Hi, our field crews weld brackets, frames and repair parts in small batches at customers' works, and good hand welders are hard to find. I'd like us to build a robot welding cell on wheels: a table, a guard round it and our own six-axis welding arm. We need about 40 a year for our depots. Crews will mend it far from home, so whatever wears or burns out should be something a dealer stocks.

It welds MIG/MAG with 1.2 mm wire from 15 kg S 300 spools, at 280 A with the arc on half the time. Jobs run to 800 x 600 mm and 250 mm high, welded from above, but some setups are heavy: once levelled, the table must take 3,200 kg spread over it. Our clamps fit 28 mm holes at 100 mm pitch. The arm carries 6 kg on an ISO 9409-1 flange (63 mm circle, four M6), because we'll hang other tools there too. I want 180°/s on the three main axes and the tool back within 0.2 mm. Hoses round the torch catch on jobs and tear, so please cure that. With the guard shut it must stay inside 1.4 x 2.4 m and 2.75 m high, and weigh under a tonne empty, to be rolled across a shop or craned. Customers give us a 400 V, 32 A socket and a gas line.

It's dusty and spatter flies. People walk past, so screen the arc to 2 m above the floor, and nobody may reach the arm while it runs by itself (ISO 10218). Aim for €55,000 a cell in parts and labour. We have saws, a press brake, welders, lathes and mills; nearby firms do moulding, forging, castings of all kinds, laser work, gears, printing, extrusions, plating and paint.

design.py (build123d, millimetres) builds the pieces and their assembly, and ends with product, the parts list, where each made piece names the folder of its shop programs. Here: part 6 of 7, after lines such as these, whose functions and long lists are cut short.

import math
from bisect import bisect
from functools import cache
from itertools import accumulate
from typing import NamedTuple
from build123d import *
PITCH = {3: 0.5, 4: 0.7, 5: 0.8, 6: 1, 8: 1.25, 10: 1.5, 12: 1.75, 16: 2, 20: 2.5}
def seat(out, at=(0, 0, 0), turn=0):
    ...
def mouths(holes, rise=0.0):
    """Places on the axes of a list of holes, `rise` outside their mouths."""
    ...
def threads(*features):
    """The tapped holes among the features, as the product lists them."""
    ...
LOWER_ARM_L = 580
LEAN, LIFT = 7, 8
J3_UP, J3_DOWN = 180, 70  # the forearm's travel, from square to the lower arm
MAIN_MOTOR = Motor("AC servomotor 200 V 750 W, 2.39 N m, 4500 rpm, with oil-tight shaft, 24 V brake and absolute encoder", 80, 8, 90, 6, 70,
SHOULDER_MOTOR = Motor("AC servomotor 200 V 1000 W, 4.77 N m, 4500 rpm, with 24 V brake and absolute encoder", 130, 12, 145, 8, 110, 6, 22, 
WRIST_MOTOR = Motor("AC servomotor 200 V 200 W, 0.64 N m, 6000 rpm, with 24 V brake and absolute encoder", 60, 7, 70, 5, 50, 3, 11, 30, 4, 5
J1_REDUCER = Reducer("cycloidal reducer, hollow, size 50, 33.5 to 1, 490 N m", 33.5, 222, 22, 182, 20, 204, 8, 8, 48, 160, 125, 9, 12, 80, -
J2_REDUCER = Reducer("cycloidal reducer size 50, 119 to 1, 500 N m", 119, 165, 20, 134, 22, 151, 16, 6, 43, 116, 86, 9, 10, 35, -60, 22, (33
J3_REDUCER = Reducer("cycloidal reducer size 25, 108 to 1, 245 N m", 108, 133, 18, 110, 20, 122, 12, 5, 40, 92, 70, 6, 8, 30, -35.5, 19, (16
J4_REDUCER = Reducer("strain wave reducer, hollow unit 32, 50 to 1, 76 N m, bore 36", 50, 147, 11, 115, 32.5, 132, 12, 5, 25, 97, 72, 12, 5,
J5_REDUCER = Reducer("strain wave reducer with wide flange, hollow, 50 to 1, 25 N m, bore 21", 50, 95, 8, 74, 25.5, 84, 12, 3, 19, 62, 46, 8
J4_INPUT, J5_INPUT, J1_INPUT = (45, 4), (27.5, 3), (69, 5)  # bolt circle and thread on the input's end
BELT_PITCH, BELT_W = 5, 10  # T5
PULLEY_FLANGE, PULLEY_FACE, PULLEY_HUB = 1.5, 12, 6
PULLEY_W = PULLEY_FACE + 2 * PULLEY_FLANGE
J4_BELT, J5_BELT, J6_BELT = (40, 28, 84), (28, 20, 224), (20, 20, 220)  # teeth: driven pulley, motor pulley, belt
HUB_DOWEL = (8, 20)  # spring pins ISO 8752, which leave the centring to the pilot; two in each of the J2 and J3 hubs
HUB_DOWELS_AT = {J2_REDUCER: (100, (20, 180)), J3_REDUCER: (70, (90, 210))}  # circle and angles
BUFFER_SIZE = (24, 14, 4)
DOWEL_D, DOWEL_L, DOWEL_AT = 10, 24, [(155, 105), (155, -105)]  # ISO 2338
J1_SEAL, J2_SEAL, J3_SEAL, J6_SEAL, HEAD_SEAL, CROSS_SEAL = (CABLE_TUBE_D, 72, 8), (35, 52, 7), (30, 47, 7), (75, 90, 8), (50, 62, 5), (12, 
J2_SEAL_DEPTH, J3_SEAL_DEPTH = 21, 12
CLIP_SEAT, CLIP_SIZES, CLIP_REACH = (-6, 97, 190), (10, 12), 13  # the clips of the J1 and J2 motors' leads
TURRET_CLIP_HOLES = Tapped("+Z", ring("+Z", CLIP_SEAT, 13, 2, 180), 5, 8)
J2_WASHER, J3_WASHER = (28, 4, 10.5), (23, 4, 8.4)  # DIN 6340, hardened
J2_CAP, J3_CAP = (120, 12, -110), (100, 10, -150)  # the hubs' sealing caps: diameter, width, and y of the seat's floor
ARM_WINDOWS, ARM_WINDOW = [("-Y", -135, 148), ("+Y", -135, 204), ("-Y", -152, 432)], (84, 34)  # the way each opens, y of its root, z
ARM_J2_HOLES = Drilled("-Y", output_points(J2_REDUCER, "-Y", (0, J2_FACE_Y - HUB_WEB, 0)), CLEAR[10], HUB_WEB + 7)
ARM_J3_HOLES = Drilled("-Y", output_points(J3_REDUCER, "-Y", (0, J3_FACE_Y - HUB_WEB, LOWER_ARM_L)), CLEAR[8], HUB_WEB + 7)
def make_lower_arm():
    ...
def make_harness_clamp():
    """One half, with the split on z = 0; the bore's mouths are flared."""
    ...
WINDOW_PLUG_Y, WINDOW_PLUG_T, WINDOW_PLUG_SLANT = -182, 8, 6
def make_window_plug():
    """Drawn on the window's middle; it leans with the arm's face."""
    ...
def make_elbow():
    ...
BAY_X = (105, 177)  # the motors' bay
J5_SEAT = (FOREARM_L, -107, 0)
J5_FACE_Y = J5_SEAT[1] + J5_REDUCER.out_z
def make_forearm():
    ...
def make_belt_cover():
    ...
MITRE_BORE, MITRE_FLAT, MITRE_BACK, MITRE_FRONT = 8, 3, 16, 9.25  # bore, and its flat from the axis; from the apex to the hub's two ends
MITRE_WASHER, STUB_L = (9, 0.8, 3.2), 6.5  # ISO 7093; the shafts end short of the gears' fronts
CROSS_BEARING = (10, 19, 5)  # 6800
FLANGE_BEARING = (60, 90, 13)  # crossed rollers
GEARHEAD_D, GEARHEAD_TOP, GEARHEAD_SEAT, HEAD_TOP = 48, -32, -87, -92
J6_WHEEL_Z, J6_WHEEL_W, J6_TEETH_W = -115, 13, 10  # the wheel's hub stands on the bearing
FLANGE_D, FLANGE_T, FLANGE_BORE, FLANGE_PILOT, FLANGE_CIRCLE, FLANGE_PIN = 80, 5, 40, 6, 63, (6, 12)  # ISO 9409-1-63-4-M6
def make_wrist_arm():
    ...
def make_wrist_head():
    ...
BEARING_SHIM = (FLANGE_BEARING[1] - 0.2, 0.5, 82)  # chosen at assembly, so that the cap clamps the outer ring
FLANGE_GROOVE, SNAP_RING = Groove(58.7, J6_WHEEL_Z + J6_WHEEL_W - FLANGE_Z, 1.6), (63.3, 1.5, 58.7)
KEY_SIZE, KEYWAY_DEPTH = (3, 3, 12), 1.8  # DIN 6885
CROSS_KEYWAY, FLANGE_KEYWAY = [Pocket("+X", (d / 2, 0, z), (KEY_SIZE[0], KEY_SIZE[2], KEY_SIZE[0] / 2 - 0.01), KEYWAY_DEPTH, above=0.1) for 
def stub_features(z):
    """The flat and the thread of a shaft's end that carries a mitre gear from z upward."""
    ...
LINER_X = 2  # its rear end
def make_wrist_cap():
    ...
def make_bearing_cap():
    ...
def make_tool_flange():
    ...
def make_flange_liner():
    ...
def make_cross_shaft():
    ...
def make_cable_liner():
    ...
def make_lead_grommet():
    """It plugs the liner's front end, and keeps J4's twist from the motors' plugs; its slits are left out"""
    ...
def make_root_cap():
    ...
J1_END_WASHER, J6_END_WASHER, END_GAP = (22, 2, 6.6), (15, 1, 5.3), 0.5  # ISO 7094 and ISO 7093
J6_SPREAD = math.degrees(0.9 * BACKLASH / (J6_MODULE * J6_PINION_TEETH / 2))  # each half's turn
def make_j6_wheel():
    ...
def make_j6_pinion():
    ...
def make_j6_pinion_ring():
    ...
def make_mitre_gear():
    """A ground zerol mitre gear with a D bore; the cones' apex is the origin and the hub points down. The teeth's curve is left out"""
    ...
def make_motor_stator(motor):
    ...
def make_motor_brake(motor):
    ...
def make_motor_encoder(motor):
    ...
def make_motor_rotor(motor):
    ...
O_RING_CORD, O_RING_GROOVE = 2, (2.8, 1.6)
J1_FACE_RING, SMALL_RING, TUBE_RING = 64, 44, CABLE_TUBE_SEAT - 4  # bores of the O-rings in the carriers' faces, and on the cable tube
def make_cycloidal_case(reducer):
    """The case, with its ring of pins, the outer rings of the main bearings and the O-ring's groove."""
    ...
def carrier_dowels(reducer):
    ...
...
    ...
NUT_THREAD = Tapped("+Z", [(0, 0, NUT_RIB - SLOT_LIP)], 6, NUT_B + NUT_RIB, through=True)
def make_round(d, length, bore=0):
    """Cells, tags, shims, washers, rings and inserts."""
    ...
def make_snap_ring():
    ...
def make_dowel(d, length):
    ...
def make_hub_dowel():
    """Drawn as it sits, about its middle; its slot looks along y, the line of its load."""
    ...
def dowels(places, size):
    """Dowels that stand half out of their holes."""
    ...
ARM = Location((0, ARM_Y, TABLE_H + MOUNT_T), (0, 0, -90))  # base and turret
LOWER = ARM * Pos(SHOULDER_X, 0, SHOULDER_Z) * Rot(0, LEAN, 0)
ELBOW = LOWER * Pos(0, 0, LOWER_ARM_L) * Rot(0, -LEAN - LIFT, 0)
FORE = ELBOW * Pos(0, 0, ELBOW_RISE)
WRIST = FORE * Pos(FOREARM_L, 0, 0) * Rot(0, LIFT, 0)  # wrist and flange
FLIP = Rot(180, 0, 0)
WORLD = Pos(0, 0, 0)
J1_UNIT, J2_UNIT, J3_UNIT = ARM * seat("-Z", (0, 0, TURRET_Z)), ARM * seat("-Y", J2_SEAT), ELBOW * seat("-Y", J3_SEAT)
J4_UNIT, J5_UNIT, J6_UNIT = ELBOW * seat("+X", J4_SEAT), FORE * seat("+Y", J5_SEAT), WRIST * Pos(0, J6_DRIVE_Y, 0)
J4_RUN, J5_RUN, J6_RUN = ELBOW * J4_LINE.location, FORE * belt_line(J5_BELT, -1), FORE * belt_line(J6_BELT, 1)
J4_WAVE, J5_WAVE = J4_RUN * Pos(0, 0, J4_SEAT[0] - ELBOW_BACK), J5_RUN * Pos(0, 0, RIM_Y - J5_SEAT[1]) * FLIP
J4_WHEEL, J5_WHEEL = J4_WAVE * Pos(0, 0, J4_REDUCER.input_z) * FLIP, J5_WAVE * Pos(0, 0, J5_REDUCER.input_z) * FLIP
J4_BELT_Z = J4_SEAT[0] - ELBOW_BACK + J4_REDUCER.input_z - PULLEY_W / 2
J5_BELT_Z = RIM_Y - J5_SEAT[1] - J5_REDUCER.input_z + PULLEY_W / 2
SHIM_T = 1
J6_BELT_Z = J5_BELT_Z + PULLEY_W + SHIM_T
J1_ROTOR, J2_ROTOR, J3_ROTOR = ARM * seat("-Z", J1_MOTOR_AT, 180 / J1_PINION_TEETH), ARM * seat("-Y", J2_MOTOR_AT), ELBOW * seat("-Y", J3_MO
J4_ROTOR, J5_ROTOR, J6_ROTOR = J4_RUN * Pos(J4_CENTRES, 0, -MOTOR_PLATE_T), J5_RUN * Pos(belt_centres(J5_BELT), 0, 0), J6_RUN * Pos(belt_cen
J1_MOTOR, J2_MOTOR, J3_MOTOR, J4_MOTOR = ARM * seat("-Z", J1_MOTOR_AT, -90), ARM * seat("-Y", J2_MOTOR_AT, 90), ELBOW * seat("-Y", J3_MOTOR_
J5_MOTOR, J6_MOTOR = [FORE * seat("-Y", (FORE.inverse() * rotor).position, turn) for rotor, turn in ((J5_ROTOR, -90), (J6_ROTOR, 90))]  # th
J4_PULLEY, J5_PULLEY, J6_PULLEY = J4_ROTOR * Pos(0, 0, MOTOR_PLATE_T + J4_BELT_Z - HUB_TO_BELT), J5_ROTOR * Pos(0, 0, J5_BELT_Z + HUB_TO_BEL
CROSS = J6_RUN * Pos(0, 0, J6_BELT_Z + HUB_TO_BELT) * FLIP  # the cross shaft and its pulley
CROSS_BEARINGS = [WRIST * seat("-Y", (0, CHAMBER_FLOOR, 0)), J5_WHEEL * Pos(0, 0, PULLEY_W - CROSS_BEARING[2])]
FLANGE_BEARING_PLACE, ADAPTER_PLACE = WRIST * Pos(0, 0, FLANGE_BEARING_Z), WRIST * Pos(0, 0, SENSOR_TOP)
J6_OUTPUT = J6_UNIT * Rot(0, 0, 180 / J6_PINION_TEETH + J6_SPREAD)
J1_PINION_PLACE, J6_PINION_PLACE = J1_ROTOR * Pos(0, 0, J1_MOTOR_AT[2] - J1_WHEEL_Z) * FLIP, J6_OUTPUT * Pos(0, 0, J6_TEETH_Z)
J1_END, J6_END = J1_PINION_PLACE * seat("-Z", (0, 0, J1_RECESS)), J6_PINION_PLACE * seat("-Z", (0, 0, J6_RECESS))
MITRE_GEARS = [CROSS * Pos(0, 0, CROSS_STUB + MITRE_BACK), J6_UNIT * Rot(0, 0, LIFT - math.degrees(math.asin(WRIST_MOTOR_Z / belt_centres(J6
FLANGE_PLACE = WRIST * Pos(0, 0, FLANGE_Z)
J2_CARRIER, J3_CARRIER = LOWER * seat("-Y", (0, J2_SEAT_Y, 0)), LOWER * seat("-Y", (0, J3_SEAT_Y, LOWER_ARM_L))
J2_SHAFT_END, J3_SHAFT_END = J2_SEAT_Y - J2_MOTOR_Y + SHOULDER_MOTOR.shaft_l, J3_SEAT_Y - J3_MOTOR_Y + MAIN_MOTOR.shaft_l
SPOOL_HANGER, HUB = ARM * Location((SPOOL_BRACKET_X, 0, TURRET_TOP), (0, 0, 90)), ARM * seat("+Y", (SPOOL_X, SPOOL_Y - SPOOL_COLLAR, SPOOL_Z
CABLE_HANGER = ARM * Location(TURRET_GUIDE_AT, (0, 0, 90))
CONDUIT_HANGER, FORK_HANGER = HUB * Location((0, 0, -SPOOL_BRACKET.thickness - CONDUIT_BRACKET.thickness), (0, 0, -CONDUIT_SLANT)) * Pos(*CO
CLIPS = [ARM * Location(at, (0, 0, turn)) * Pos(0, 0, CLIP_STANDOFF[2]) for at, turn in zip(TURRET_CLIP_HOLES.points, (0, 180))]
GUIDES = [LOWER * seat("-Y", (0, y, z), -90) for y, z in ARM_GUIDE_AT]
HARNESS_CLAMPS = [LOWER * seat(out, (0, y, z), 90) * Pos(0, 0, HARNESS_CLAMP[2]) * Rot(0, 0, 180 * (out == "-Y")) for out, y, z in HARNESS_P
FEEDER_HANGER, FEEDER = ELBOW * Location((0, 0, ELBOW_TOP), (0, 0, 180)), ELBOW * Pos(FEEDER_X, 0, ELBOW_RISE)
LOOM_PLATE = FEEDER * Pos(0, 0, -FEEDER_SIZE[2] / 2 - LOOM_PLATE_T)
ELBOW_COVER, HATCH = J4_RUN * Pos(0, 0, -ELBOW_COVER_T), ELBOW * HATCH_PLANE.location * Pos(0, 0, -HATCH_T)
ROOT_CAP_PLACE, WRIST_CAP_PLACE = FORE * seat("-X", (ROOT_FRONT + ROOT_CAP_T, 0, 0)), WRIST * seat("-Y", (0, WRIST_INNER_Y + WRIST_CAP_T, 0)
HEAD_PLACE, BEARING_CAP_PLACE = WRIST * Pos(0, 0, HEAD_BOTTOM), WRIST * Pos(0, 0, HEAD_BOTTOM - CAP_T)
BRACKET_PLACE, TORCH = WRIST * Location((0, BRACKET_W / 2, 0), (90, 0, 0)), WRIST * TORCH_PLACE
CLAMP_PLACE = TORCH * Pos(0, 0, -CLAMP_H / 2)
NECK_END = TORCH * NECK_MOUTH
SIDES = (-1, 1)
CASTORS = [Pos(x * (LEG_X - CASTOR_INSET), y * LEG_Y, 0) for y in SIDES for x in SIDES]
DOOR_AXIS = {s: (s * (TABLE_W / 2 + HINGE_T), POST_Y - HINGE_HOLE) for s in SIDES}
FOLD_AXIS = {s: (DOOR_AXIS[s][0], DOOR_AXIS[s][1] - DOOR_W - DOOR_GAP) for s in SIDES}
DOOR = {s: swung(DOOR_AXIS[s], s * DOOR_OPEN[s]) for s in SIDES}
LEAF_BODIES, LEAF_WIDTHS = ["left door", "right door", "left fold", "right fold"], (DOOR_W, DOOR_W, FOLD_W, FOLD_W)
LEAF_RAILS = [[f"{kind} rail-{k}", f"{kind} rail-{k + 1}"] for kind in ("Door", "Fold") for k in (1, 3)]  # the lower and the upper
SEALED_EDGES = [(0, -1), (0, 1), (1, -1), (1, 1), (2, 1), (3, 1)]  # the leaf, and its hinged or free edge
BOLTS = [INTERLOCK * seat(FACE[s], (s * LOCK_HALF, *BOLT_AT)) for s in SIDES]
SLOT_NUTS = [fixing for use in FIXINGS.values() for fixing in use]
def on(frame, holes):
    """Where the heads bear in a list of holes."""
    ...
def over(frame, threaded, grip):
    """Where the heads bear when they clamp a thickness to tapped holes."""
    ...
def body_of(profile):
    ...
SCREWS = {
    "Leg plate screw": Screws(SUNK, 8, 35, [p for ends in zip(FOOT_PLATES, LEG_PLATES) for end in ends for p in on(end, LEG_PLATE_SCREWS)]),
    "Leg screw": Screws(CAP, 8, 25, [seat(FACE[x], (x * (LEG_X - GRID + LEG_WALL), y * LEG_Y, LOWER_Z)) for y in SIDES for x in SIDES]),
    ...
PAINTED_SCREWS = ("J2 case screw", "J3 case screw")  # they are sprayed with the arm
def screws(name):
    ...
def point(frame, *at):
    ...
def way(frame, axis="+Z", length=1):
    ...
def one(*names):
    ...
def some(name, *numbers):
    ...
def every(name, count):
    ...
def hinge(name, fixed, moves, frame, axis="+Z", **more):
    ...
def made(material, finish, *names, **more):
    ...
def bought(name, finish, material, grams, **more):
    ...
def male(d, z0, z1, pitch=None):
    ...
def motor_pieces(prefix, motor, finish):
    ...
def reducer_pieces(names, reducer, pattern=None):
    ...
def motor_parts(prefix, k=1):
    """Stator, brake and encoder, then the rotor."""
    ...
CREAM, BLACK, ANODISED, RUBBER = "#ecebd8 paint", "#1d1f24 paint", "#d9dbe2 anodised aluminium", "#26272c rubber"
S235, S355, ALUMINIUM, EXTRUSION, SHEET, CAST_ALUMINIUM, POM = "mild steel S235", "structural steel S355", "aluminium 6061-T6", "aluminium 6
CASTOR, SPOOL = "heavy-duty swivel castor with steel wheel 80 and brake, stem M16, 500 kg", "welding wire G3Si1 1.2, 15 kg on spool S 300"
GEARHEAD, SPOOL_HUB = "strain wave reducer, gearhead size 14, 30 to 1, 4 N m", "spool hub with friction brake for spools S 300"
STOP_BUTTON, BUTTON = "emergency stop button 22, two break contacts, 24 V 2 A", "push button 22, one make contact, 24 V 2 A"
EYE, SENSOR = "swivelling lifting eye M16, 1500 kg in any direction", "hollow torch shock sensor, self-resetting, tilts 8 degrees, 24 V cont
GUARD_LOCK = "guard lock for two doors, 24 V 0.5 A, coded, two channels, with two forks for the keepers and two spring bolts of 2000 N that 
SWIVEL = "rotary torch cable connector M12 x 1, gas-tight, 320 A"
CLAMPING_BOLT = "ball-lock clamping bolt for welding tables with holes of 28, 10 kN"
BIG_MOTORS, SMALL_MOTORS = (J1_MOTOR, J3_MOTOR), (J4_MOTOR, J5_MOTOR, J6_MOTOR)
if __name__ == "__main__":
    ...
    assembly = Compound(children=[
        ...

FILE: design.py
        *[place * make_standoff(*CLIP_STANDOFF) for place in over(ARM, TURRET_CLIP_HOLES, 0)],  # Clip standoff
        CLIPS[0] * make_cable_clip(CLIP_SIZES[0]),  # J1 cable clip-1
        CLIPS[1] * make_cable_clip(CLIP_SIZES[1]),  # J2 cable clip-1
        *[motor * make_motor_stator(MAIN_MOTOR) for motor in BIG_MOTORS],  # Main motor stator
        *[motor * make_motor_brake(MAIN_MOTOR) for motor in BIG_MOTORS],  # Main motor brake
        *[motor * make_motor_encoder(MAIN_MOTOR) for motor in BIG_MOTORS],  # Main motor encoder
        *[rotor * make_motor_rotor(MAIN_MOTOR) for rotor in (J1_ROTOR, J3_ROTOR)],  # Main motor rotor
        J2_MOTOR * make_motor_stator(SHOULDER_MOTOR),  # Shoulder motor stator-1
        J2_MOTOR * make_motor_brake(SHOULDER_MOTOR),  # Shoulder motor brake-1
        J2_MOTOR * make_motor_encoder(SHOULDER_MOTOR),  # Shoulder motor encoder-1
        J2_ROTOR * make_motor_rotor(SHOULDER_MOTOR),  # Shoulder motor rotor-1
        J2_UNIT * make_cycloidal_case(J2_REDUCER),  # J2 case-1
        J2_CARRIER * make_cycloidal_carrier(J2_REDUCER),  # J2 carrier-1
        J2_UNIT * make_input_gear(J2_REDUCER, SHOULDER_MOTOR, J2_SHAFT_END),  # J2 input gear-1
        J2_UNIT * Pos(0, 0, O_RING_GROOVE[1] / 2) * make_o_ring(J2_REDUCER.pilot),  # J2 O-ring-1
        J2_ROTOR * Pos(0, 0, J2_SEAL_DEPTH - J2_SEAL[2]) * make_shaft_seal(J2_SEAL),  # J2 seal-1
        CABLE_HANGER * make_cable_bracket(),  # Cable bracket-1
        SPOOL_HANGER * make_spool_bracket(),  # Spool bracket-1
        CONDUIT_HANGER * make_conduit_bracket(),  # Conduit bracket-1
        HUB * make_hub_axle(),  # Spool hub axle-1
        HUB * make_hub_drum(),  # Spool hub drum-1
        HUB * Pos(0, 0, SPOOL_COLLAR) * make_wire_spool(),  # Wire spool-1
        HUB * Pos(0, 0, SPOOL_COLLAR) * make_welding_wire(),  # Welding wire-1
        HUB * Pos(0, 0, SPOOL_COLLAR + SPOOL_W) * make_hub_nut(),  # Spool hub nut-1
        LOWER * make_lower_arm(),  # Lower arm-1
        *[carrier * place * Rot(0, 0, angle) * make_hub_dowel() for carrier, r in ((J2_CARRIER, J2_REDUCER), (J3_CARRIER, J3_REDUCER)) for place, angle in zip(mouths(carrier_dowels(r)), HUB_DOWELS_AT[r][1])],  # Hub dowel
        *[place * make_round(*J2_WASHER) for place in on(LOWER, ARM_J2_HOLES)],  # J2 hub washer
        *[place * make_round(*J3_WASHER) for place in on(LOWER, ARM_J3_HOLES)],  # J3 hub washer
        LOWER * seat("-Y", (0, J2_CAP[2], 0)) * make_sealing_cap(J2_CAP),  # J2 hub cap-1
        LOWER * seat("-Y", (0, J3_CAP[2], LOWER_ARM_L)) * make_sealing_cap(J3_CAP),  # J3 hub cap-1
        *[guide * make_cable_guide() for guide in GUIDES],  # Cable guide
        *[clamp * turn * make_harness_clamp() for turn in (FLIP, WORLD) for clamp in HARNESS_CLAMPS],  # Harness clamp
        LOWER * seat("-Y", (0, WINDOW_PLUG_Y, ARM_WINDOWS[2][2])) * make_window_plug(),  # Window plug-1
        J3_UNIT * make_cycloidal_case(J3_REDUCER),  # J3 case-1
        J3_CARRIER * make_cycloidal_carrier(J3_REDUCER),  # J3 carrier-1
        J3_UNIT * make_input_gear(J3_REDUCER, MAIN_MOTOR, J3_SHAFT_END),  # J3 input gear-1
        J3_UNIT * Pos(0, 0, O_RING_GROOVE[1] / 2) * make_o_ring(J3_REDUCER.pilot),  # J3 O-ring-1
        J3_ROTOR * Pos(0, 0, J3_SEAL_DEPTH - J3_SEAL[2]) * make_shaft_seal(J3_SEAL),  # J3 seal-1
        ELBOW * make_elbow(),  # Elbow-1
        J4_UNIT * make_wave_housing(J4_REDUCER, J4_SHAFT),  # J4 housing-1
        J4_UNIT * make_wave_output(J4_REDUCER, J4_SHAFT),  # J4 output-1
        J4_WAVE * make_wave_input(J4_REDUCER, J4_SHAFT, J4_INPUT),  # J4 wave generator-1
        J4_WHEEL * make_hollow_pulley(J4_BELT[0], J4_REDUCER, J4_INPUT),  # J4 driven pulley-1
        J4_PULLEY * make_pulley(J4_BELT[1], WRIST_MOTOR.shaft, WRIST_MOTOR.key),  # J4 motor pulley-1
        J4_RUN * Pos(0, 0, J4_BELT_Z) * make_belt(J4_BELT),  # J4 belt-1
        J4_MOTOR * make_j4_motor_plate(),  # J4 motor plate-1
        *[motor * make_motor_stator(WRIST_MOTOR) for motor in SMALL_MOTORS],  # Wrist motor stator
        *[motor * make_motor_brake(WRIST_MOTOR) for motor in SMALL_MOTORS],  # Wrist motor brake
        *[motor * make_motor_encoder(WRIST_MOTOR) for motor in SMALL_MOTORS],  # Wrist motor encoder
        *[rotor * make_motor_rotor(WRIST_MOTOR) for rotor in (J4_ROTOR, J5_ROTOR, J6_ROTOR)],  # Wrist motor rotor
        ELBOW_COVER * make_elbow_cover(),  # Elbow cover-1
        HATCH * make_hatch_cover(),  # Hatch cover-1
        ELBOW_COVER * make_grommet(GROMMET_BORE, GROMMET_HOLE, ELBOW_COVER_T),  # Elbow grommet-1
        FORK_HANGER * make_fork_bracket(),  # Fork bracket-1
        FEEDER_HANGER * make_feeder_bracket(),  # Feeder bracket-1
        FEEDER * make_wire_feeder(),  # Wire feeder-1
        LOOM_PLATE * make_loom_plate(),  # Loom plate-1
        FORE * make_forearm(),  # Forearm-1
        FORE * seat("+X", (LINER_X, 0, 0)) * make_cable_liner(),  # Cable liner-1
        FORE * seat("+X", (BAY_X[0], 0, 0)) * make_lead_grommet(),  # Lead grommet-1
        ROOT_CAP_PLACE * make_root_cap(),  # Root cap-1
        FORE * make_belt_cover(),  # Belt cover-1
        *[motor * make_wrist_motor_plate() for motor in (J5_MOTOR, J6_MOTOR)],  # Wrist motor plate
        *[pulley * make_pulley(J6_BELT[1], WRIST_MOTOR.shaft, WRIST_MOTOR.key) for pulley in (J5_PULLEY, J6_PULLEY)],  # Wrist motor pulley
        J5_RUN * Pos(0, 0, J5_BELT_Z) * make_belt(J5_BELT),  # J5 belt-1
        J6_RUN * Pos(0, 0, J6_BELT_Z) * make_belt(J6_BELT),  # J6 belt-1
        J5_UNIT * make_wave_housing(J5_REDUCER, J5_SHAFT),  # J5 housing-1
        WRIST * seat("+Y", (0, J5_SEAT[1], 0)) * make_wave_output(J5_REDUCER, J5_SHAFT),  # J5 output-1
        J5_WAVE * make_wave_input(J5_REDUCER, J5_SHAFT, J5_INPUT),  # J5 wave generator-1
        J5_WHEEL * make_hollow_pulley(J5_BELT[0], J5_REDUCER, J5_INPUT, CROSS_BEARING),  # J5 driven pulley-1
        WRIST * make_wrist_arm(),  # Wrist arm-1
        WRIST_CAP_PLACE * make_wrist_cap(),  # Wrist cap-1
        CROSS * make_cross_shaft(),  # Cross shaft-1
        WRIST * seat("+Y", (0, J5_FACE_Y, 0)) * make_shaft_seal(CROSS_SEAL),  # Cross seal-1
        *[shaft * seat("+X", slot.at) * Pos(0, 0, -slot.depth) * make_key() for shaft, slot in ((CROSS, CROSS_KEYWAY), (FLANGE_PLACE, FLANGE_KEYWAY))],  # Key
        CROSS * make_pulley(J6_BELT[0], CROSS_BEARING[0], KEY_SIZE[0]),  # J6 driven pulley-1
        CROSS * Pos(0, 0, PULLEY_HUB + PULLEY_W) * make_round(13, SHIM_T, CROSS_BEARING[0]),  # Shim-1
        *[place * make_inner_ring(CROSS_BEARING) for place in CROSS_BEARINGS],  # Cross bearing inner ring
        *[place * make_outer_ring(CROSS_BEARING) for place in CROSS_BEARINGS],  # Cross bearing outer ring
        *[place * make_mitre_gear() for place in MITRE_GEARS],  # Mitre gear
        *[place * Pos(0, 0, -MITRE_FRONT) * make_round(*MITRE_WASHER) for place in MITRE_GEARS],  # Mitre washer
        J6_UNIT * make_gearhead_case(),  # J6 gearhead case-1
        MITRE_GEARS[1] * make_gearhead_input(),  # J6 gearhead input-1
        J6_OUTPUT * make_gearhead_output(),  # J6 gearhead output-1
        J6_PINION_PLACE * make_j6_pinion(),  # J6 pinion-1
        J6_PINION_PLACE * Rot(0, 0, -2 * J6_SPREAD) * make_j6_pinion_ring(),  # J6 pinion ring-1
        J6_END * make_round(*J6_END_WASHER),  # J6 end washer-1
        WRIST * Pos(0, 0, J6_WHEEL_Z) * make_j6_wheel(),  # J6 wheel-1
        HEAD_PLACE * make_wrist_head(),  # Wrist head-1
        WRIST * seat("-Z", (0, 0, HEAD_TOP)) * make_shaft_seal(HEAD_SEAL),  # Head seal-1
        BEARING_CAP_PLACE * make_bearing_cap(),  # Bearing cap-1
        BEARING_CAP_PLACE * make_shaft_seal(J6_SEAL),  # J6 seal-1
        FLANGE_BEARING_PLACE * make_inner_ring(FLANGE_BEARING),  # Flange bearing inner ring-1
        FLANGE_BEARING_PLACE * make_outer_ring(FLANGE_BEARING),  # Flange bearing outer ring-1
        FLANGE_BEARING_PLACE * Pos(0, 0, -BEARING_SHIM[1]) * make_round(*BEARING_SHIM),  # Bearing shim-1
        FLANGE_PLACE * Pos(0, 0, FLANGE_GROOVE.z) * make_snap_ring(),  # Snap ring-1
        FLANGE_PLACE * make_tool_flange(),  # Tool flange-1
        FLANGE_PLACE * make_flange_liner(),  # Flange liner-1
        ADAPTER_PLACE * make_sensor_adapter(),  # Sensor adapter-1
        *dowels([ADAPTER_PLACE * Pos(x, y, z) for (x, y, _), z in zip(ADAPTER_PINS.points, (ADAPTER_T, 0))], FLANGE_PIN),  # Flange pin
        WRIST * make_shock_sensor(),  # Shock sensor-1
        WRIST * make_sensor_nose(),  # Sensor nose-1

        *dowels([*on(WRIST, SENSOR_PINS), *on(CLAMP_PLACE, HOLDER_PINS[0])], TORCH_DOWEL),  # Torch dowel
        TORCH * seat("+X", (-CLAMP_BORE / 2 - TORCH_PIN_IN, 0, TORCH_PIN_Z)) * make_dowel(*TORCH_PIN),  # Torch pin-1
        BRACKET_PLACE * make_torch_bracket(),  # Torch bracket-1
        CLAMP_PLACE * make_torch_holder(),  # Torch holder-1
        CLAMP_PLACE * make_torch_clamp(),  # Torch clamp-1
        TORCH * make_torch_body(),  # Torch body-1
        TORCH * Pos(0, 0, SLEEVE_Z) * make_torch_sleeve(),  # Torch sleeve-1
        TORCH * Pos(0, 0, TORCH_TOP) * make_round(*NIPPLE_WASHER),  # Nipple washer-1
        TORCH * Pos(0, 0, NIPPLE_Z) * make_cable_nipple(),  # Cable nipple-1
        TORCH * Pos(0, 0, NIPPLE_Z) * make_cable_swivel(),  # Cable swivel-1
        TORCH * make_torch_boot(),  # Torch boot-1
        TORCH * make_torch_neck(),  # Torch neck-1
        TORCH * Pos(0, 0, (NECK_TOP + NECK_FLOOR) / 2) * make_o_ring(NECK_RING),  # Neck O-ring-1
        *[TORCH * place * make_neck_screw() for place in mouths(NECK_SEATS, (NECK_SCREW[2] - NECK_SEAT_D) / 2)],  # Neck screw
        TORCH * make_neck_sleeving(),  # Neck sleeving-1
        NECK_END * make_tip_holder(),  # Tip holder-1
        NECK_END * make_nozzle_insulator(),  # Nozzle insulator-1
        NECK_END * make_gas_nozzle(),  # Gas nozzle-1
        NECK_END * Pos(0, 0, TIP_HOLDER_L) * make_contact_tip(),  # Contact tip-1

        *screws("Leg plate screw"),  # Leg plate screw
        *screws("Leg screw"),  # Leg screw
        *screws("Lower rail screw"),  # Lower rail screw
        *screws("Shelf screw"),  # Shelf screw
        *screws("Cabinet screw"),  # Cabinet screw
        *screws("Leg bolt"),  # Leg bolt
        *screws("Top bolt"),  # Top bolt
        *screws("Return screw"),  # Return screw
        *screws("Earth screw"),  # Earth screw
        *screws("Skirt screw"),  # Skirt screw
        *screws("Rest screw"),  # Rest screw
        *screws("Interlock screw"),  # Interlock screw
        *screws("Box screw"),  # Box screw
        *screws("Lid screw"),  # Lid screw
        *screws("Post screw"),  # Post screw
        *screws("Side rail screw"),  # Side rail screw
        *screws("Cross rail screw"),  # Cross rail screw
        *screws("Door screw"),  # Door screw
        *screws("Hinge screw"),  # Hinge screw
        *screws("Door stop screw"),  # Door stop screw
        *screws("Keeper screw"),  # Keeper screw
        *screws("Handle screw"),  # Handle screw
        *screws("Work screw"),  # Work screw
        *screws("Mounting screw"),  # Mounting screw
        *screws("Base bolt"),  # Base bolt
        *screws("Connector plate screw"),  # Connector plate screw
        *screws("Connector screw"),  # Connector screw
        *screws("Signal screw"),  # Signal screw
        *screws("Holder screw"),  # Holder screw
        *screws("Board screw"),  # Board screw
        *screws("Cable tube screw"),  # Cable tube screw
        *screws("Stop pin screw"),  # Stop pin screw
        *screws("J1 carrier screw"),  # J1 carrier screw
        *screws("J1 case screw"),  # J1 case screw
        *screws("J1 wheel screw"),  # J1 wheel screw
        *screws("J1 shaft screw"),  # J1 shaft screw
        *screws("J1 motor screw"),  # J1 motor screw
        *screws("J2 case screw"),  # J2 case screw
        *screws("J2 motor screw"),  # J2 motor screw
        *screws("J2 shaft screw"),  # J2 shaft screw
        *screws("J2 hub screw"),  # J2 hub screw
        *screws("Cable bracket screw"),  # Cable bracket screw
        *screws("Spool bracket screw"),  # Spool bracket screw
        *screws("Spool hub screw"),  # Spool hub screw
        *screws("Clip screw"),  # Clip screw
        *screws("Vent plug"),  # Vent plug
        *screws("Guide screw"),  # Guide screw
        *screws("Harness clamp screw"),  # Harness clamp screw
        *screws("J3 hub screw"),  # J3 hub screw
        *screws("J3 case screw"),  # J3 case screw
        *screws("J3 motor screw"),  # J3 motor screw
        *screws("J3 shaft screw"),  # J3 shaft screw
        *screws("J4 case screw"),  # J4 case screw
        *screws("J4 pulley screw"),  # J4 pulley screw
        *screws("J4 plate screw"),  # J4 plate screw
        *screws("Wrist motor screw"),  # Wrist motor screw
        *screws("Set screw"),  # Set screw
        *screws("Elbow cover screw"),  # Elbow cover screw
        *screws("Hatch screw"),  # Hatch screw
        *screws("Fork bracket screw"),  # Fork bracket screw
        *screws("Feeder bracket screw"),  # Feeder bracket screw
        *screws("Feeder screw"),  # Feeder screw
        *screws("Loom plate screw"),  # Loom plate screw
        *screws("Forearm screw"),  # Forearm screw
        *screws("J5 case screw"),  # J5 case screw
        *screws("J5 pulley screw"),  # J5 pulley screw
        *screws("Wrist plate screw"),  # Wrist plate screw
        *screws("Belt cover screw"),  # Belt cover screw
        *screws("Root cap screw"),  # Root cap screw
        *screws("Wrist screw"),  # Wrist screw
        *screws("Mitre screw"),  # Mitre screw
        *screws("Wrist cap screw"),  # Wrist cap screw
        *screws("J6 shaft screw"),  # J6 shaft screw
        *screws("J6 ring screw"),  # J6 ring screw
        *screws("Head screw"),  # Head screw
        *screws("Head plug"),  # Head plug
        *screws("Bearing cap screw"),  # Bearing cap screw
        *screws("Adapter screw"),  # Adapter screw
        *screws("Sensor screw"),  # Sensor screw
        *screws("Torch bracket screw"),  # Torch bracket screw
        *screws("Torch holder screw"),  # Torch holder screw
        *screws("Torch clamp screw"),  # Torch clamp screw
    ])

    pieces = {
        **made(S235, "#23252d powder paint", "Side tube", "End tube", "Cross tube", "Leg pad", "Tube cap"),
        **made(S235, "#23252d powder paint", "Eye boss", threads=threads(EYE_BOSS_THREAD)),
        **made(S235, "#4a4d4e steel", "Table top", "Side skirt", "End skirt", "Top rib", "Top foot"),  # unpainted and oiled, to carry the welding current; such tops are often nitrided as well
        **made(EXTRUSION, ANODISED, "Side edge rail", "End edge rail", "Leg", "Lower cross rail", "Lower side rail", "Post", "Rear post", "Side top rail", "Cross top rail", "Door stile", "Door rail", "Fold rail"),
        **made(S235, "zinc steel", "Leg plate", "J4 motor plate", "Wrist motor plate", "Connector plate", "Door keeper"),
        **made(S235, "#3a3e48 powder paint", "Shelf"),
        **made(S355, "blackened steel", "Stop pin"),
        **made(S355, "zinc steel", "Foot plate"),  # a castor's full load bends it past the yield of S235
        **made(SHEET, "#d5d6dc anodised aluminium", "Side panel", "Rear panel", "Door panel"),
        "Left window": {"folder": "filter_window", "material": "PC", "finish": "#6e0a18 plastic"},
        "Right window": {"folder": "filter_window", "material": "PC", "finish": "#b9a0c0 plastic"},
        **made(POM, "white plastic", "Door rest", "Cable liner", "Flange liner", "Tube liner"),
        "Black door rest": {"folder": "door_rest", "material": POM, "finish": "black plastic"},
        **made(POM, "#e6e4d6 plastic", "Cable guide"),
        **made("phenolic laminate", "#d8d2bc plastic", "Torch sleeve"),
        **made(ALUMINIUM, "aluminium", "Door stop"),
        **made("PA12", "#dcdcc8 plastic", "Button box", "Harness clamp"),
        **made(SHEET, "#dcdcc8 powder paint", "Button lid"),
        **made(S235, "blackened steel", "Stop bar", "Clamp bar", "Stop angle"),
        **made("steel C45", "steel", "Stop post", "Cable tube", "Cross shaft", "Tool flange"),
        **made(S235, "#8d939c paint", "Mounting plate"),
        **made("cast iron", CREAM, "Base", "Turret"),
        **made(CAST_ALUMINIUM, CREAM, "Lower arm", "Elbow", "Forearm", "Belt cover", "Wrist arm"),  # the foundry quenches and ages the links to T6
        **made(ALUMINIUM, CREAM, "Wrist head", "Wrist cap", "Bearing cap", "Root cap"),
        **made(SHEET, CREAM, "Elbow cover", "Hatch cover"),
        **made(S235, CREAM, "Spool bracket", "Cable bracket", "Fork bracket", "Feeder bracket", "Loom plate"),
        **made(S235, BLACK, "Conduit bracket"),
        **made("case-hardening steel 16MnCr5", "steel", "J1 wheel", "J1 pinion", "J6 wheel", "J6 pinion", "J6 pinion ring"),
        **made(ALUMINIUM, BLACK, "Sensor adapter", "Torch bracket", "Torch holder", "Torch clamp"),
        **made("brass C360", "brass", "Torch body"),
        **made("copper", "copper", "Torch neck"),
        **made("FR4", "green plastic", "Battery board"),
        **{name: {"bought": f"{s.kind} M{s.m}x{s.length}", **({"finish": CREAM} if name in PAINTED_SCREWS else {})} for name, s in SCREWS.items()},
        **{name: {"bought": "ISO2338 {}x{}".format(*size)} for name, size in (("Dowel", (DOWEL_D, DOWEL_L)), ("Flange pin", FLANGE_PIN), ("Torch dowel", TORCH_DOWEL))},
        "Hub dowel": bought("slotted spring pin ISO 8752 {} x {}, heavy duty, 42.76 kN".format(*HUB_DOWEL), "steel", "spring steel", 4.3),
        "Torch pin": bought("zirconia locating pin {} x {}".format(*TORCH_PIN), "white plastic", "ceramic", 2),
        "Foot nut": {"bought": f"ISO4035 M{SPINDLE.m}"},
        "Insert": {"bought": f"INSERT M4x{INSERT_L}"},
        "Washer": {"bought": "ISO7089 M12"},
        "Mitre washer": bought("large washer ISO 7093 for M3", "zinc steel", "steel", 0.3),
        "Box washer": bought("large washer ISO 7093 for M6", "zinc steel", "steel", 2.8),
        "J1 end washer": bought("extra large washer ISO 7094 for M6", "steel", "steel", 5.4),
        "J6 end washer": bought("large washer ISO 7093 for M5", "steel", "steel", 1.2),
        "J2 hub washer": bought("hardened washer DIN 6340 for M10", "blackened steel", "steel", 16),
        "J3 hub washer": bought("hardened washer DIN 6340 for M8", "blackened steel", "steel", 11),
        **{f"J{k} hub cap": bought("sealing cap {} x {}, rubber on steel".format(*size), CREAM, "rubber NBR", size[0]) for k, size in ((2, J2_CAP), (3, J3_CAP))},
        "Window plug": bought("oval blanking plug {} x {}".format(*ARM_WINDOW), CREAM, "rubber EPDM", 20),
        "Limit buffer": bought("polyurethane buffer pad {} x {} x {}".format(*BUFFER_SIZE), "#c8902e rubber", "TPU", 2),
        "Slot nut": bought("slot nut M6 for slot 8", "zinc steel", "steel", 14, threads=threads(NUT_THREAD)),
        # The four eyes lift the cell with an empty table, under a spreader that holds the slings clear of the edge rails and the guard
        "Eye bolt": bought(EYE, "zinc steel", "steel", 90, threads=[male(16, 0, -EYE_BOLT_L)]),
        "Eye ring": bought(EYE, "zinc steel", "steel", 220),
        "Levelling foot": bought("levelling foot M20, steel base 80, 3000 kg", "zinc steel", "steel", 760, threads=[male(SPINDLE.m, SPINDLE.start, SPINDLE.end)]),
        **{name: bought("end cap for profile 40 x 80", "#3a3d46 plastic", "PA6-GF30", 12) for name in ("Edge cap", "Post cap")},
        "Stile cap": bought("end cap for profile 40 x 40", "#3a3d46 plastic", "PA6-GF30", 6),
        "Castor stem": bought(CASTOR, "zinc steel", "steel", 250, threads=[male(16, CASTOR_H, CASTOR_H + CASTOR_STEM)]),
        "Castor fork": bought(CASTOR, "zinc steel", "steel", 520),
        "Castor wheel": bought(CASTOR, "blackened steel", "steel", 1500),
        "Controller": bought("robot controller 400 V with main switch, 32 A circuit breaker, fan, six servo amplifiers, brake supply, 24 V supply, and safety circuit with safety-rated axis limits and zones", "#e4e6d2 paint", "steel", 62000, threads=threads(cabinet_threads(CONTROLLER_SIZE))),
        "Mains plug": bought("plug IEC 60309, 400 V 32 A, five poles", "#26272c plastic", "PA6", 290),
        "Teach pendant": bought("teach pendant, 24 V, with stop button, three-position enabling switch and key for teach or automatic", "#3a3d46 plastic", "PC-ABS", 1000),
        "Gas coupling": bought("self-closing quick coupling for shielding gas, for a hose of 8", "brass", "brass", 95),
        "Power source": bought("MIG/MAG power source 400 V, 350 A, with fan, thermal cut-out and gas valve", "#eef0e2 paint", "steel", 70000, threads=threads(cabinet_threads(SOURCE_SIZE))),
        **{f"{name} gasket": bought(f"rubber edge channel for slot 8 and sheet 3, {metres} m", "#2a2b30 rubber", "rubber EPDM", round(110 * metres)) for name, metres in (("Side", 5.3), ("Rear", 5.3), ("Door", 3.8), ("Fold", 3.8))},
        **{name: bought(f"self-adhesive silicone sponge strip {STRIP_W} x {thickness}, {length:g} long", "#2a2b30 rubber", "silicone", round(length * thickness / 300, 1)) for name, length, thickness in (
            ("Stile seal", LEAF_H, SEAL_T), ("Door sweep", DOOR_SWEEP_L, SWEEP_T), ("Corner sweep", CORNER_SWEEP_L, SWEEP_T), ("Fold sweep", FOLD_SWEEP_L, SWEEP_T))},
        **{f"{hand} {half} leaf": bought(f"{half} leaf, {hand.lower()}, of a lift-off hinge for 40 profile", "#c9ccd4 paint", "zinc", 70) for hand in ("Left", "Right") for half in ("pin", "socket")},
        "Bumper": bought("rubber buffer 36 x 14 with stud M6", "black rubber", "rubber NR", 22, threads=[male(6, 0, -10)]),
        "Door magnet": bought("rubber-coated pot magnet 36 x 14 with stud M6, 100 N", "black rubber", "steel", 70, threads=[male(6, 0, -10)]),
        "Door handle": bought("bow handle, holes 120 apart, for M6", "black plastic", "PA6-GF30", 60),
        "Interlock": bought(GUARD_LOCK, "#454b58 plastic", "zinc", 1450),
        "Lock bolt": bought(GUARD_LOCK, "steel", "stainless steel", 27),
        "Switch tag": bought(f"coded locking bush M16 x 1.5 x {TAG_L}, for a bolt of 10, precoated with thread lock", "steel", "stainless steel", 13, threads=[male(KEEPER_THREAD.m, 0, -TAG_L, KEEPER_THREAD.pitch)]),
        "Small gland": bought("cable gland M16 x 1.5, cable 4.5 to 10", "black plastic", "PA6", 8, threads=[male(SMALL_GLAND[1], 0, -10, 1.5)]),
        "Gland": bought("cable gland M32 x 1.5, cable 15 to 21", "black plastic", "PA6", 32, threads=[male(GLAND[1], 0, -10, 1.5)]),
        "Large gland": bought("cable gland M40 x 1.5, cable 19 to 28", "black plastic", "PA6", 58, threads=[male(LARGE_GLAND[1], 0, -10, 1.5)]),
        **{f"J{k} cable clip": bought(f"rubber-lined cable clamp DIN 3016 for {d} mm, screw M5", "zinc steel", "steel", 6) for k, d in enumerate(CLIP_SIZES, 1)},
        "Earth lug": bought(EARTH_LUG.name, "tin", "copper", 3),
        "Return lug": bought(RETURN_LUG.name, "tin", "copper", 22),
        **{name: bought(f"lock nut M{d} x {pitch}", "black plastic", "PA6", 2, threads=[{**male(d, 0, LOCK_NUT_T, pitch), "male": False}]) for name, d, pitch in (("Small gland nut", SMALL_GLAND[1], 1.5), ("Gland nut", GLAND[1], 1.5), ("Large gland nut", LARGE_GLAND[1], 1.5), ("Button nut", 22, 1))},
        "Stop button": bought(STOP_BUTTON, "#e8d44a plastic", "PA6", 45, threads=[male(22, 0, -12, 1)]),
        "Stop button head": bought(STOP_BUTTON, "#c8281e plastic", "PA6", 12),
        "Button": bought(BUTTON, "#30323a plastic", "PA6", 28, threads=[male(22, 0, -12, 1)]),
        **{f"{name} cap": bought(BUTTON, f"{colour} plastic", "PA6", 3) for name, colour in (("Green", "#1f9c86"), ("Blue", "#2a4a8c"), ("Red", "#a82a50"))},
        **{name: bought(CLAMPING_BOLT, "blackened steel", "steel", grams, threads=threads(clamping_thread(grip))) for name, grip, grams in (("Clamping bolt", STOP_BAR_T, 205), ("Short clamping bolt", STOP_ANGLE.thickness, 145))},
        "Clamping ball": bought(CLAMPING_BOLT, "steel", "steel", 2),
        "Clamping spindle": bought(CLAMPING_BOLT, "blackened steel", "steel", 44, threads=[male(CLAMPING_THREAD, 10, CLAMPING_SPINDLE_L)]),
        "Workpiece": bought("square steel tube 40 x 40 x 3, 500 long", "blackened steel", "steel", 1650, prop=True),
        "Base connector": bought("heavy-duty modular connector size 16 B with hood, 500 V: 4 contacts of 40 A, 16 of 16 A, 12 of 10 A, and earth", "#8d939c paint", "aluminium", 560),
        "Signal connector": bought("screened circular connector, shell 18, 32 contacts of 5 A, with its plug", "#8d939c paint", "aluminium", 90),
        "Battery holder": bought("battery holder for two AA cells, with leads", "black plastic", "PP", 9),
        "Cell": bought("lithium thionyl chloride cell ER14505 3.6 V 2.4 Ah", "#5a3a8c plastic", "steel", 18),
        **{name: bought(f"hexagon standoff M{size[0]} x {size[2]}, male and female", metal, metal, grams, threads=[male(size[0], 0, -size[3]), *threads(standoff_thread(*size))]) for name, size, metal, grams in (
            ("Standoff", BOARD_STANDOFF, "brass", 2), ("Clip standoff", CLIP_STANDOFF, "steel", 12))},
        "Grease nipple": bought("grease nipple DIN 71412 A M6", "zinc steel", "steel", 3, threads=[male(6, 0, -5.5)]),
        **motor_pieces("Main motor", MAIN_MOTOR, "#9a9fae paint"), **motor_pieces("Shoulder motor", SHOULDER_MOTOR, "#2f3648 paint"), **motor_pieces("Wrist motor", WRIST_MOTOR, BLACK),
        **reducer_pieces(("J1 case", "J1 carrier", "J1 centre gear"), J1_REDUCER, J1_INPUT),
        **reducer_pieces(("J2 case", "J2 carrier", "J2 input gear"), J2_REDUCER),
        **reducer_pieces(("J3 case", "J3 carrier", "J3 input gear"), J3_REDUCER),
        **reducer_pieces(("J4 housing", "J4 output", "J4 wave generator"), J4_REDUCER, J4_INPUT),
        **reducer_pieces(("J5 housing", "J5 output", "J5 wave generator"), J5_REDUCER, J5_INPUT),
        "J6 gearhead case": bought(GEARHEAD, "steel", "steel", 330),
        "J6 gearhead output": bought(GEARHEAD, "steel", "steel", 110, threads=threads(GEARHEAD_THREAD)),
        "J6 gearhead input": bought(GEARHEAD, "steel", "steel", 50, threads=threads(*stub_features(-MITRE_BACK))),
        **{f"J{k} O-ring": {"bought": f"ORING {r.pilot}x{O_RING_CORD}"} for k, r in enumerate((J1_REDUCER, J2_REDUCER, J3_REDUCER), 1)},
        **{f"{name} O-ring": {"bought": f"ORING {bore}x{O_RING_CORD}"} for name, bore in (("J1 face", J1_FACE_RING), ("Tube", TUBE_RING), ("Hub", SMALL_RING), ("Neck", NECK_RING))},
        **{f"{k} seal": bought("shaft seal DIN 3760 A {} x {} x {}".format(*size), "black rubber", "rubber NBR", round(size[1] / 3)) for k, size in (("J1", J1_SEAL), ("J2", J2_SEAL), ("J3", J3_SEAL), ("J6", J6_SEAL), ("Head", HEAD_SEAL), ("Cross", CROSS_SEAL))},
        **{f"J{k} belt": bought(f"toothed belt T5, {belt[2] * BELT_PITCH} x {BELT_W}", "#cfc8a8 plastic", "TPU", round(belt[2] / 9)) for k, belt in ((4, J4_BELT), (5, J5_BELT), (6, J6_BELT))},
        "J4 driven pulley": bought("toothed pulley T5, 40 teeth, for the size 32 unit", "aluminium", "aluminium", 85),
        "J5 driven pulley": bought("steel toothed pulley T5, 28 teeth, for the size 20 unit, with bearing seat 19 G7", "blackened steel", "steel", 125),
        "J4 motor pulley": bought("toothed pulley T5, 28 teeth, bore 11", "aluminium", "aluminium", 60, threads=threads(pulley_thread(WRIST_MOTOR.shaft))),
        "Wrist motor pulley": bought("toothed pulley T5, 20 teeth, bore 11", "aluminium", "aluminium", 32, threads=threads(pulley_thread(WRIST_MOTOR.shaft))),
        "J6 driven pulley": bought("toothed pulley T5, 20 teeth, bore 10", "aluminium", "aluminium", 33, threads=threads(pulley_thread(CROSS_BEARING[0]))),
        "Key": bought("parallel key DIN 6885 A 3 x 3 x 12", "steel", "steel", 1),
        "Shim": bought("shim ring 10 x 13 x 1", "steel", "steel", 0.4),
        "Bearing shim": bought("shim ring 82 x 89.8 x 0.5", "steel", "steel", 4),
        "Snap ring": bought("snap ring for shaft 60", "blackened steel", "spring steel", 5, flexible=True),
        "Mitre gear": bought("hardened and ground zerol mitre gear, module 1.25, 20 teeth, D bore 8", "blackened steel", "steel", 16),
        **{f"Cross bearing {ring_} ring": bought("ball bearing 6800-2Z C3, 10 x 19 x 5", "steel", "steel", grams) for ring_, grams in (("inner", 2), ("outer", 3.5))},
        **{f"Flange bearing {ring_} ring": bought("crossed roller bearing 60 x 90 x 13, split outer ring, preloaded, 24.3 kN", "steel", "steel", grams) for ring_, grams in (("inner", 110), ("outer", 190))},
        "Table grommet": bought("rubber grommet, bore 96 for hole 110", "black rubber", "rubber EPDM", 50),
        "Arm grommet": bought("rubber grommet, bore 48 for hole 60", "black rubber", "rubber EPDM", 25),
        "Elbow grommet": bought("rubber grommet, bore 30 for hole 38", "black rubber", "rubber NBR", 8),
        "Lead grommet": bought("split grommet and cord grip for four cables, for bore 30", "black rubber", "rubber NBR", 9),
        "Wire inlet": bought("insulating wire inlet with ceramic trumpet, M16 x 1.5, for wire to 1.6", "white plastic", "ceramic", 14, threads=[{**male(SMALL_GLAND[1], 0, INLET_THREAD, 1.5), "male": False}]),
        "Wire spool": bought(SPOOL, "#85868c plastic", "PS", 700),
        "Welding wire": bought(SPOOL, "#a58478 paint", "steel", 15000),
        "Spool hub axle": bought(SPOOL_HUB, "zinc steel", "steel", 380, threads=threads(HUB_AXLE_THREAD)),
        "Spool hub drum": bought(SPOOL_HUB, "black plastic", "PA6-GF30", 260, threads=[male(HUB_THREAD.m, HUB_THREAD.start, HUB_THREAD.end, HUB_THREAD.pitch)]),
        "Spool hub nut": bought("hand nut M48 x 3 for a spool hub", "black plastic", "PA6-GF30", 45, threads=[{**male(HUB_THREAD.m, 0, HUB_NUT_T, HUB_THREAD.pitch), "male": False}]),
        "Wire feeder": bought("wire feeder with four rolls, 42 V 100 W, with current stud, gas nipple and motor plug", "#23252d plastic", "aluminium", 4000, threads=threads(FEEDER_HOLES, FEEDER_LOOM_HOLES)),
        "Shock sensor": bought(SENSOR, BLACK, "aluminium", 480),
        "Sensor nose": bought(SENSOR, BLACK, "aluminium", 260, threads=threads(SENSOR_THREADS)),
        "Cable nipple": bought(SWIVEL, "brass", "brass", 16, threads=[male(BODY_THREAD.m, 0, -12, BODY_THREAD.pitch)]),
        "Cable swivel": bought(SWIVEL, "brass", "brass", 16),
        "Nipple washer": bought("serrated lock washer for M12, 13 x 18 x 1.5", "steel", "spring steel", 1.4),
        "Neck screw": bought("cone point set screw ISO 4027, M{} x {}".format(*NECK_SCREW), "blackened steel", "steel", 0.6, threads=[male(NECK_SCREW[0], 2, NECK_SCREW[1])]),
        "Torch boot": bought("insulating boot for a cable of 16", "black rubber", "silicone", 8),
        "Neck sleeving": bought("aluminised insulating sleeving, bore 16", "aluminium", "silicone", 9),
        "Tip holder": bought("screw-in tip holder and gas diffuser M12 for tips M6, 350 A", "brass", "brass", 52, threads=[male(t.m, t.start, t.end, t.pitch) for t in (NECK_THREAD, HOLDER_THREAD)] + threads(TIP_THREAD)),
        "Nozzle insulator": bought("ceramic nozzle insulator, M14 x 1 in M20 x 1", "white plastic", "ceramic", 13, threads=[male(NOZZLE_THREAD.m, NOZZLE_THREAD.start, NOZZLE_THREAD.end, NOZZLE_THREAD.pitch), *threads(INSULATOR_TAPPED)]),
        "Gas nozzle": bought("conical gas nozzle M20 x 1, bore 15, 350 A", "chrome", "copper", 75, threads=threads(NOZZLE_TAPPED)),
        "Contact tip": bought("contact tip M6 for wire 1.2", "copper", "copper", 9, threads=[male(6, 0, -7)]),
    }

    bodies = {
        "frame": [],
        "turret": [*one("Turret", "J1 case", "J1 O-ring", "J1 seal", "Stop pin", "Grease nipple", "J2 case", "J2 O-ring", "J2 seal", "Cable bracket", "Spool bracket", "Spool hub axle", "J1 cable clip", "J2 cable clip"),
                   *one("Conduit bracket", "Small gland-2", "Wire inlet"), *one("Gland", "Gland nut", "Large gland", "Large gland nut"), *every("Clip standoff", 2), *motor_parts("Main motor")[:3], *motor_parts("Shoulder motor")[:3]],
        "J1 input": one("J1 centre gear", "J1 wheel"),
        "J1 rotor": one("Main motor rotor", "J1 pinion", "J1 end washer"),
        "J2 rotor": one("Shoulder motor rotor", "J2 input gear"),
        "spool": one("Spool hub drum", "Spool hub nut", "Wire spool", "Welding wire"),
        "lower arm": [*one("Lower arm", "J2 carrier", "J3 carrier", "J2 hub cap", "J3 hub cap", "Window plug"), *every("Cable guide", 2), *every("Harness clamp", 4), *every("Hub O-ring", 2), *some("Grease nipple", 2, 3), *every("Hub dowel", 4),
                      *every("J2 hub washer", J2_REDUCER.out_count), *every("J3 hub washer", J3_REDUCER.out_count)],
        "elbow": [*one("Elbow", "J3 case", "J3 O-ring", "J3 seal", "J4 housing", "J4 motor plate", "J4 belt", "Elbow cover", "Hatch cover", "Elbow grommet", "Fork bracket", "Gland-2", "Gland nut-2", "Feeder bracket", "Wire feeder"),
                  *one("Loom plate", "Large gland-2", "Large gland nut-2"), *motor_parts("Main motor", 2)[:3], *motor_parts("Wrist motor")[:3]],
        "J3 rotor": one("Main motor rotor-2", "J3 input gear"),
        "J4 input": one("J4 wave generator", "J4 driven pulley"),
        "J4 rotor": one("Wrist motor rotor", "J4 motor pulley"),
        "forearm": [*one("Forearm", "J4 output", "Cable liner", "Lead grommet", "Root cap", "Belt cover", "J5 housing", "J5 belt", "J6 belt"), *every("Wrist motor plate", 2), *motor_parts("Wrist motor", 2)[:3], *motor_parts("Wrist motor", 3)[:3]],
        "J5 input": one("J5 wave generator", "J5 driven pulley", "Cross bearing outer ring-2"),
        "J5 rotor": one("Wrist motor rotor-2", "Wrist motor pulley"),
        "J6 rotor": one("Wrist motor rotor-3", "Wrist motor pulley-2"),
        "wrist": [*one("Wrist arm", "J5 output", "Wrist cap", "Cross bearing outer ring", "J6 gearhead case", "Wrist head", "Bearing cap", "Bearing shim", "J6 seal", "Head seal", "Cross seal", "Flange bearing outer ring"), *some("Grease nipple", 4, 5)],
        "cross shaft": [*one("Cross shaft", "Key", "J6 driven pulley", "Shim", "Mitre gear", "Mitre washer"), *every("Cross bearing inner ring", 2)],
        "J6 input": one("J6 gearhead input", "Mitre gear-2", "Mitre washer-2"),
        "J6 pinion": one("J6 gearhead output", "J6 pinion", "J6 pinion ring", "J6 end washer"),
        "flange": [*one("Tool flange", "Flange liner", "J6 wheel", "Key-2", "Snap ring", "Sensor adapter", "Shock sensor", "Sensor nose", "Torch bracket", "Torch holder", "Torch clamp", "Torch body", "Torch sleeve", "Cable nipple", "Torch boot"),
                   *one("Torch neck", "Neck sleeving", "Tip holder", "Nozzle insulator", "Gas nozzle", "Contact tip", "Torch pin", "Flange bearing inner ring"), *every("Flange pin", 2), *every("Torch dowel", 4),
                   *one("Nipple washer", "Neck O-ring"), *every("Neck screw", 2)],
        "cable swivel": one("Cable swivel"),
        **{name: [*some("Door stile", 2 * k + 1, 2 * k + 2), *LEAF_RAILS[k], *some("Stile cap", 2 * k + 1, 2 * k + 2), *[f"Stile seal-{n}" for n, (host, _) in enumerate(SEALED_EDGES, 1) if host == k]] for k, name in enumerate(LEAF_BODIES)},
        **{f"lock bolt {k}": [f"Lock bolt-{k}"] for k in (1, 2)},

        **{name: [] for name in SCREWS["Work screw"].body},
        **{f"castor {k}": [f"Castor fork-{k}"] for k in range(1, 5)},
        **{f"wheel {k}": [f"Castor wheel-{k}"] for k in range(1, 5)},
    }
    for k, hand in enumerate(("Left", "Right")):
        bodies[LEAF_BODIES[k]] += [f"{hand} window-1", *[f"{name}-{k + 1}" for name in ("Door gasket", "Door stop", "Door sweep", "Corner sweep")], *some(f"{hand} socket leaf", 1, 2, 3), *some(f"{hand} pin leaf", 4, 5, 6)]
        bodies[LEAF_BODIES[k + 2]] += [*[f"{name}-{k + 1}" for name in ("Door panel", "Fold gasket", "Fold sweep", "Door keeper", "Switch tag", "Door handle")], *some(f"{hand} socket leaf", 4, 5, 6)]
    for k, (profile, _) in enumerate(SLOT_NUTS, 1):
        bodies[body_of(profile)].append(f"Slot nut-{k}")
    for name, s in SCREWS.items():
        for k in range(len(s.places)):
            bodies[s.body if isinstance(s.body, str) else s.body[k]].append(f"{name}-{k + 1}")

    welds = [*[(f"Side tube-{k}", other) for k in (1, 2) for other in (*every("End tube", 2), *every("Cross tube", 2), *some("Eye boss", k, k + 2))], *[(f"{name}-{k}", f"End tube-{(k + 1) // 2}") for name in ("Leg pad", "Tube cap") for k in range(1, 5)],
             *[("Table top", other) for other in (*every("Side skirt", 2), *every("End skirt", 2), *every("Top rib", 3), *every("Top foot", 9))]]
    posts = every("Post", 2) + every("Rear post", 2)
    presses = [*[(f"Edge cap-{k}", f"Side edge rail-{2 - k % 2}") for k in range(1, 5)], *zip(every("Post cap", 4) + every("Stile cap", 8), posts + every("Door stile", 8)), *[(dowel, "Mounting plate") for dowel in every("Dowel", 2)],
               ("J1 seal", "Turret"), ("J2 seal", "Turret"), ("J3 seal", "Elbow"), ("J6 seal", "Bearing cap"), ("Head seal", "Wrist head"), ("J6 wheel", "Tool flange"), ("J2 hub cap", "Lower arm"), ("J3 hub cap", "Lower arm"), ("Window plug", "Lower arm"),
               ("Torch boot", "Torch body"), ("Cable liner", "Forearm"), ("Lead grommet", "Cable liner"), ("Tube liner", "Cable tube"), ("Flange liner", "Tool flange"),
               ("Cross seal", "Wrist arm"), ("Flange bearing inner ring", "Tool flange"), *[(ring_, "Cross shaft") for ring_ in every("Cross bearing inner ring", 2)], *[(pin, "Sensor adapter") for pin in every("Flange pin", 2)],
               *zip(every("Hub dowel", 4), ["J2 carrier"] * 2 + ["J3 carrier"] * 2), *[(dowel, "Lower arm") for dowel in every("Hub dowel", 4)], *zip(every("Torch dowel", 4), ["Torch bracket"] * 2 + ["Torch holder"] * 2),
               *[(insert, "Button box") for insert in every("Insert", 4)]]  # the inserts are set warm
    stuck = [("Torch pin", "Torch holder"), ("Cross bearing outer ring", "Wrist arm"), ("Cross bearing outer ring-2", "J5 driven pulley"),  # retaining compound
             *[(buffer, "Base") for buffer in every("Limit buffer", 2)], *[(f"Stile seal-{n}", f"Door stile-{2 * k + (3 + edge) // 2}") for n, (k, edge) in enumerate(SEALED_EDGES, 1)],
             *zip(every("Door sweep", 2) + every("Fold sweep", 2), [rails[0] for rails in LEAF_RAILS]), *zip(every("Corner sweep", 2), some("Door stile", 2, 4))]
    joins = [*[[*one(*pair), "weld"] for pair in welds], *[[*one(*pair), "press"] for pair in presses], *[[*one(*pair), "glue"] for pair in stuck],
             [*one("Torch sleeve", "Torch body"), "press"],
             *[[cell, "Battery holder-1", "snap"] for cell in every("Cell", 2)],
             *[[*one(*pair), "rests"] for pair in (("Workpiece", "Table top"), ("Mains plug", "Shelf"), ("Gas coupling", "Shelf"), ("Teach pendant", "Controller"))]]

    door_travel = {s: sorted((-s * DOOR_OPEN[s], s * (DOOR_WIDEST - DOOR_OPEN[s]))) for s in SIDES}
    fold_travel = {s: sorted((-s * (FOLD_OPEN[s] + FOLD_PLAY), s * (180 - FOLD_OPEN[s]))) for s in SIDES}
    # The ranges are the controller's safety-rated axis limits; J1 also has its stop pin. J3's range ends before the forearm or the wrist meets the lower arm, however J4 and J5 stand;
    # The welding loom runs outside the lower arm and cannot follow an arm that bends over backward: with it fitted, the controller holds J3 above -60, where the arm is all but straight.
    joints = [
        hinge("J1", "frame", "turret", ARM, range=[-170, 170]),
        hinge("J2", "turret", "lower arm", LOWER, "+Y", range=[-90 - LEAN, 155 - LEAN]),
        hinge("J3", "lower arm", "elbow", ELBOW, "+Y", range=[-J3_UP + LEAN + LIFT, J3_DOWN + LEAN + LIFT]),
        hinge("J4", "elbow", "forearm", FORE, "+X", range=[-155, 155]),
        hinge("J5", "forearm", "wrist", WRIST, "+Y", range=[-225 - LIFT, 45 - LIFT]),
        hinge("J6", "wrist", "flange", WRIST, range=[-205, 205]),
        hinge("J1 input", "turret", "J1 input", ARM),
        hinge("J1 rotor", "turret", "J1 rotor", J1_ROTOR, "-Z"),
        hinge("J2 rotor", "turret", "J2 rotor", J2_ROTOR, "-Z"),
        hinge("J3 rotor", "elbow", "J3 rotor", J3_ROTOR, "-Z"),
        hinge("J4 input", "elbow", "J4 input", J4_WAVE),
        hinge("J4 rotor", "elbow", "J4 rotor", J4_ROTOR),
        hinge("J5 input", "forearm", "J5 input", J5_WAVE),
        hinge("J5 rotor", "forearm", "J5 rotor", J5_ROTOR, "-Z"),
        hinge("J6 pinion", "wrist", "J6 pinion", J6_UNIT),
        hinge("J6 input", "wrist", "J6 input", J6_UNIT),
        hinge("cross shaft", "wrist", "cross shaft", CROSS),
        hinge("J6 rotor", "forearm", "J6 rotor", J6_ROTOR, "-Z"),
        hinge("spool", "turret", "spool", HUB, holds_by=one("Spool hub axle", "Spool hub drum")),
        hinge("cable swivel", "flange", "cable swivel", TORCH * Pos(0, 0, NIPPLE_Z)),
        # An open door stays where the hand leaves it; the magnet holds a shut one until the guard lock's bolt is out
        *[hinge(LEAF_BODIES[k], "frame", LEAF_BODIES[k], Pos(*DOOR_AXIS[s], DOOR_Z), range=door_travel[s], holds_by="hand", lifts_off=True) for k, s in enumerate(SIDES)],
        *[hinge(LEAF_BODIES[k + 2], LEAF_BODIES[k], LEAF_BODIES[k + 2], DOOR[s] * Pos(*FOLD_AXIS[s], DOOR_Z), range=fold_travel[s], holds_by="hand", lifts_off=True) for k, s in enumerate(SIDES)],
        *[hinge(f"castor {k}", "frame", f"castor {k}", castor * Pos(0, 0, CASTOR_H)) for k, castor in enumerate(CASTORS, 1)],
        *[hinge(f"wheel {k}", f"castor {k}", f"wheel {k}", castor * Pos(0, CASTOR_TRAIL, AXLE_Z), "+X") for k, castor in enumerate(CASTORS, 1)],
        *[{"name": f"lock bolt {k}", "type": "slide", "on": "frame", "moves": f"lock bolt {k}", "at": point(bolt), "axis": way(bolt), "range": [0, BOLT_TRAVEL], "holds_by": ["Interlock-1", f"Lock bolt-{k}"]} for k, bolt in enumerate(BOLTS, 1)],
        *[{**hinge(name, "frame", name, place), "type": "screw", "pitch": PITCH[10], "range": [0, 360 * CLAMP_SCREW_L / PITCH[10]], "comes_out": True} for name, place in zip(SCREWS["Work screw"].body, SCREWS["Work screw"].places)],
    ]
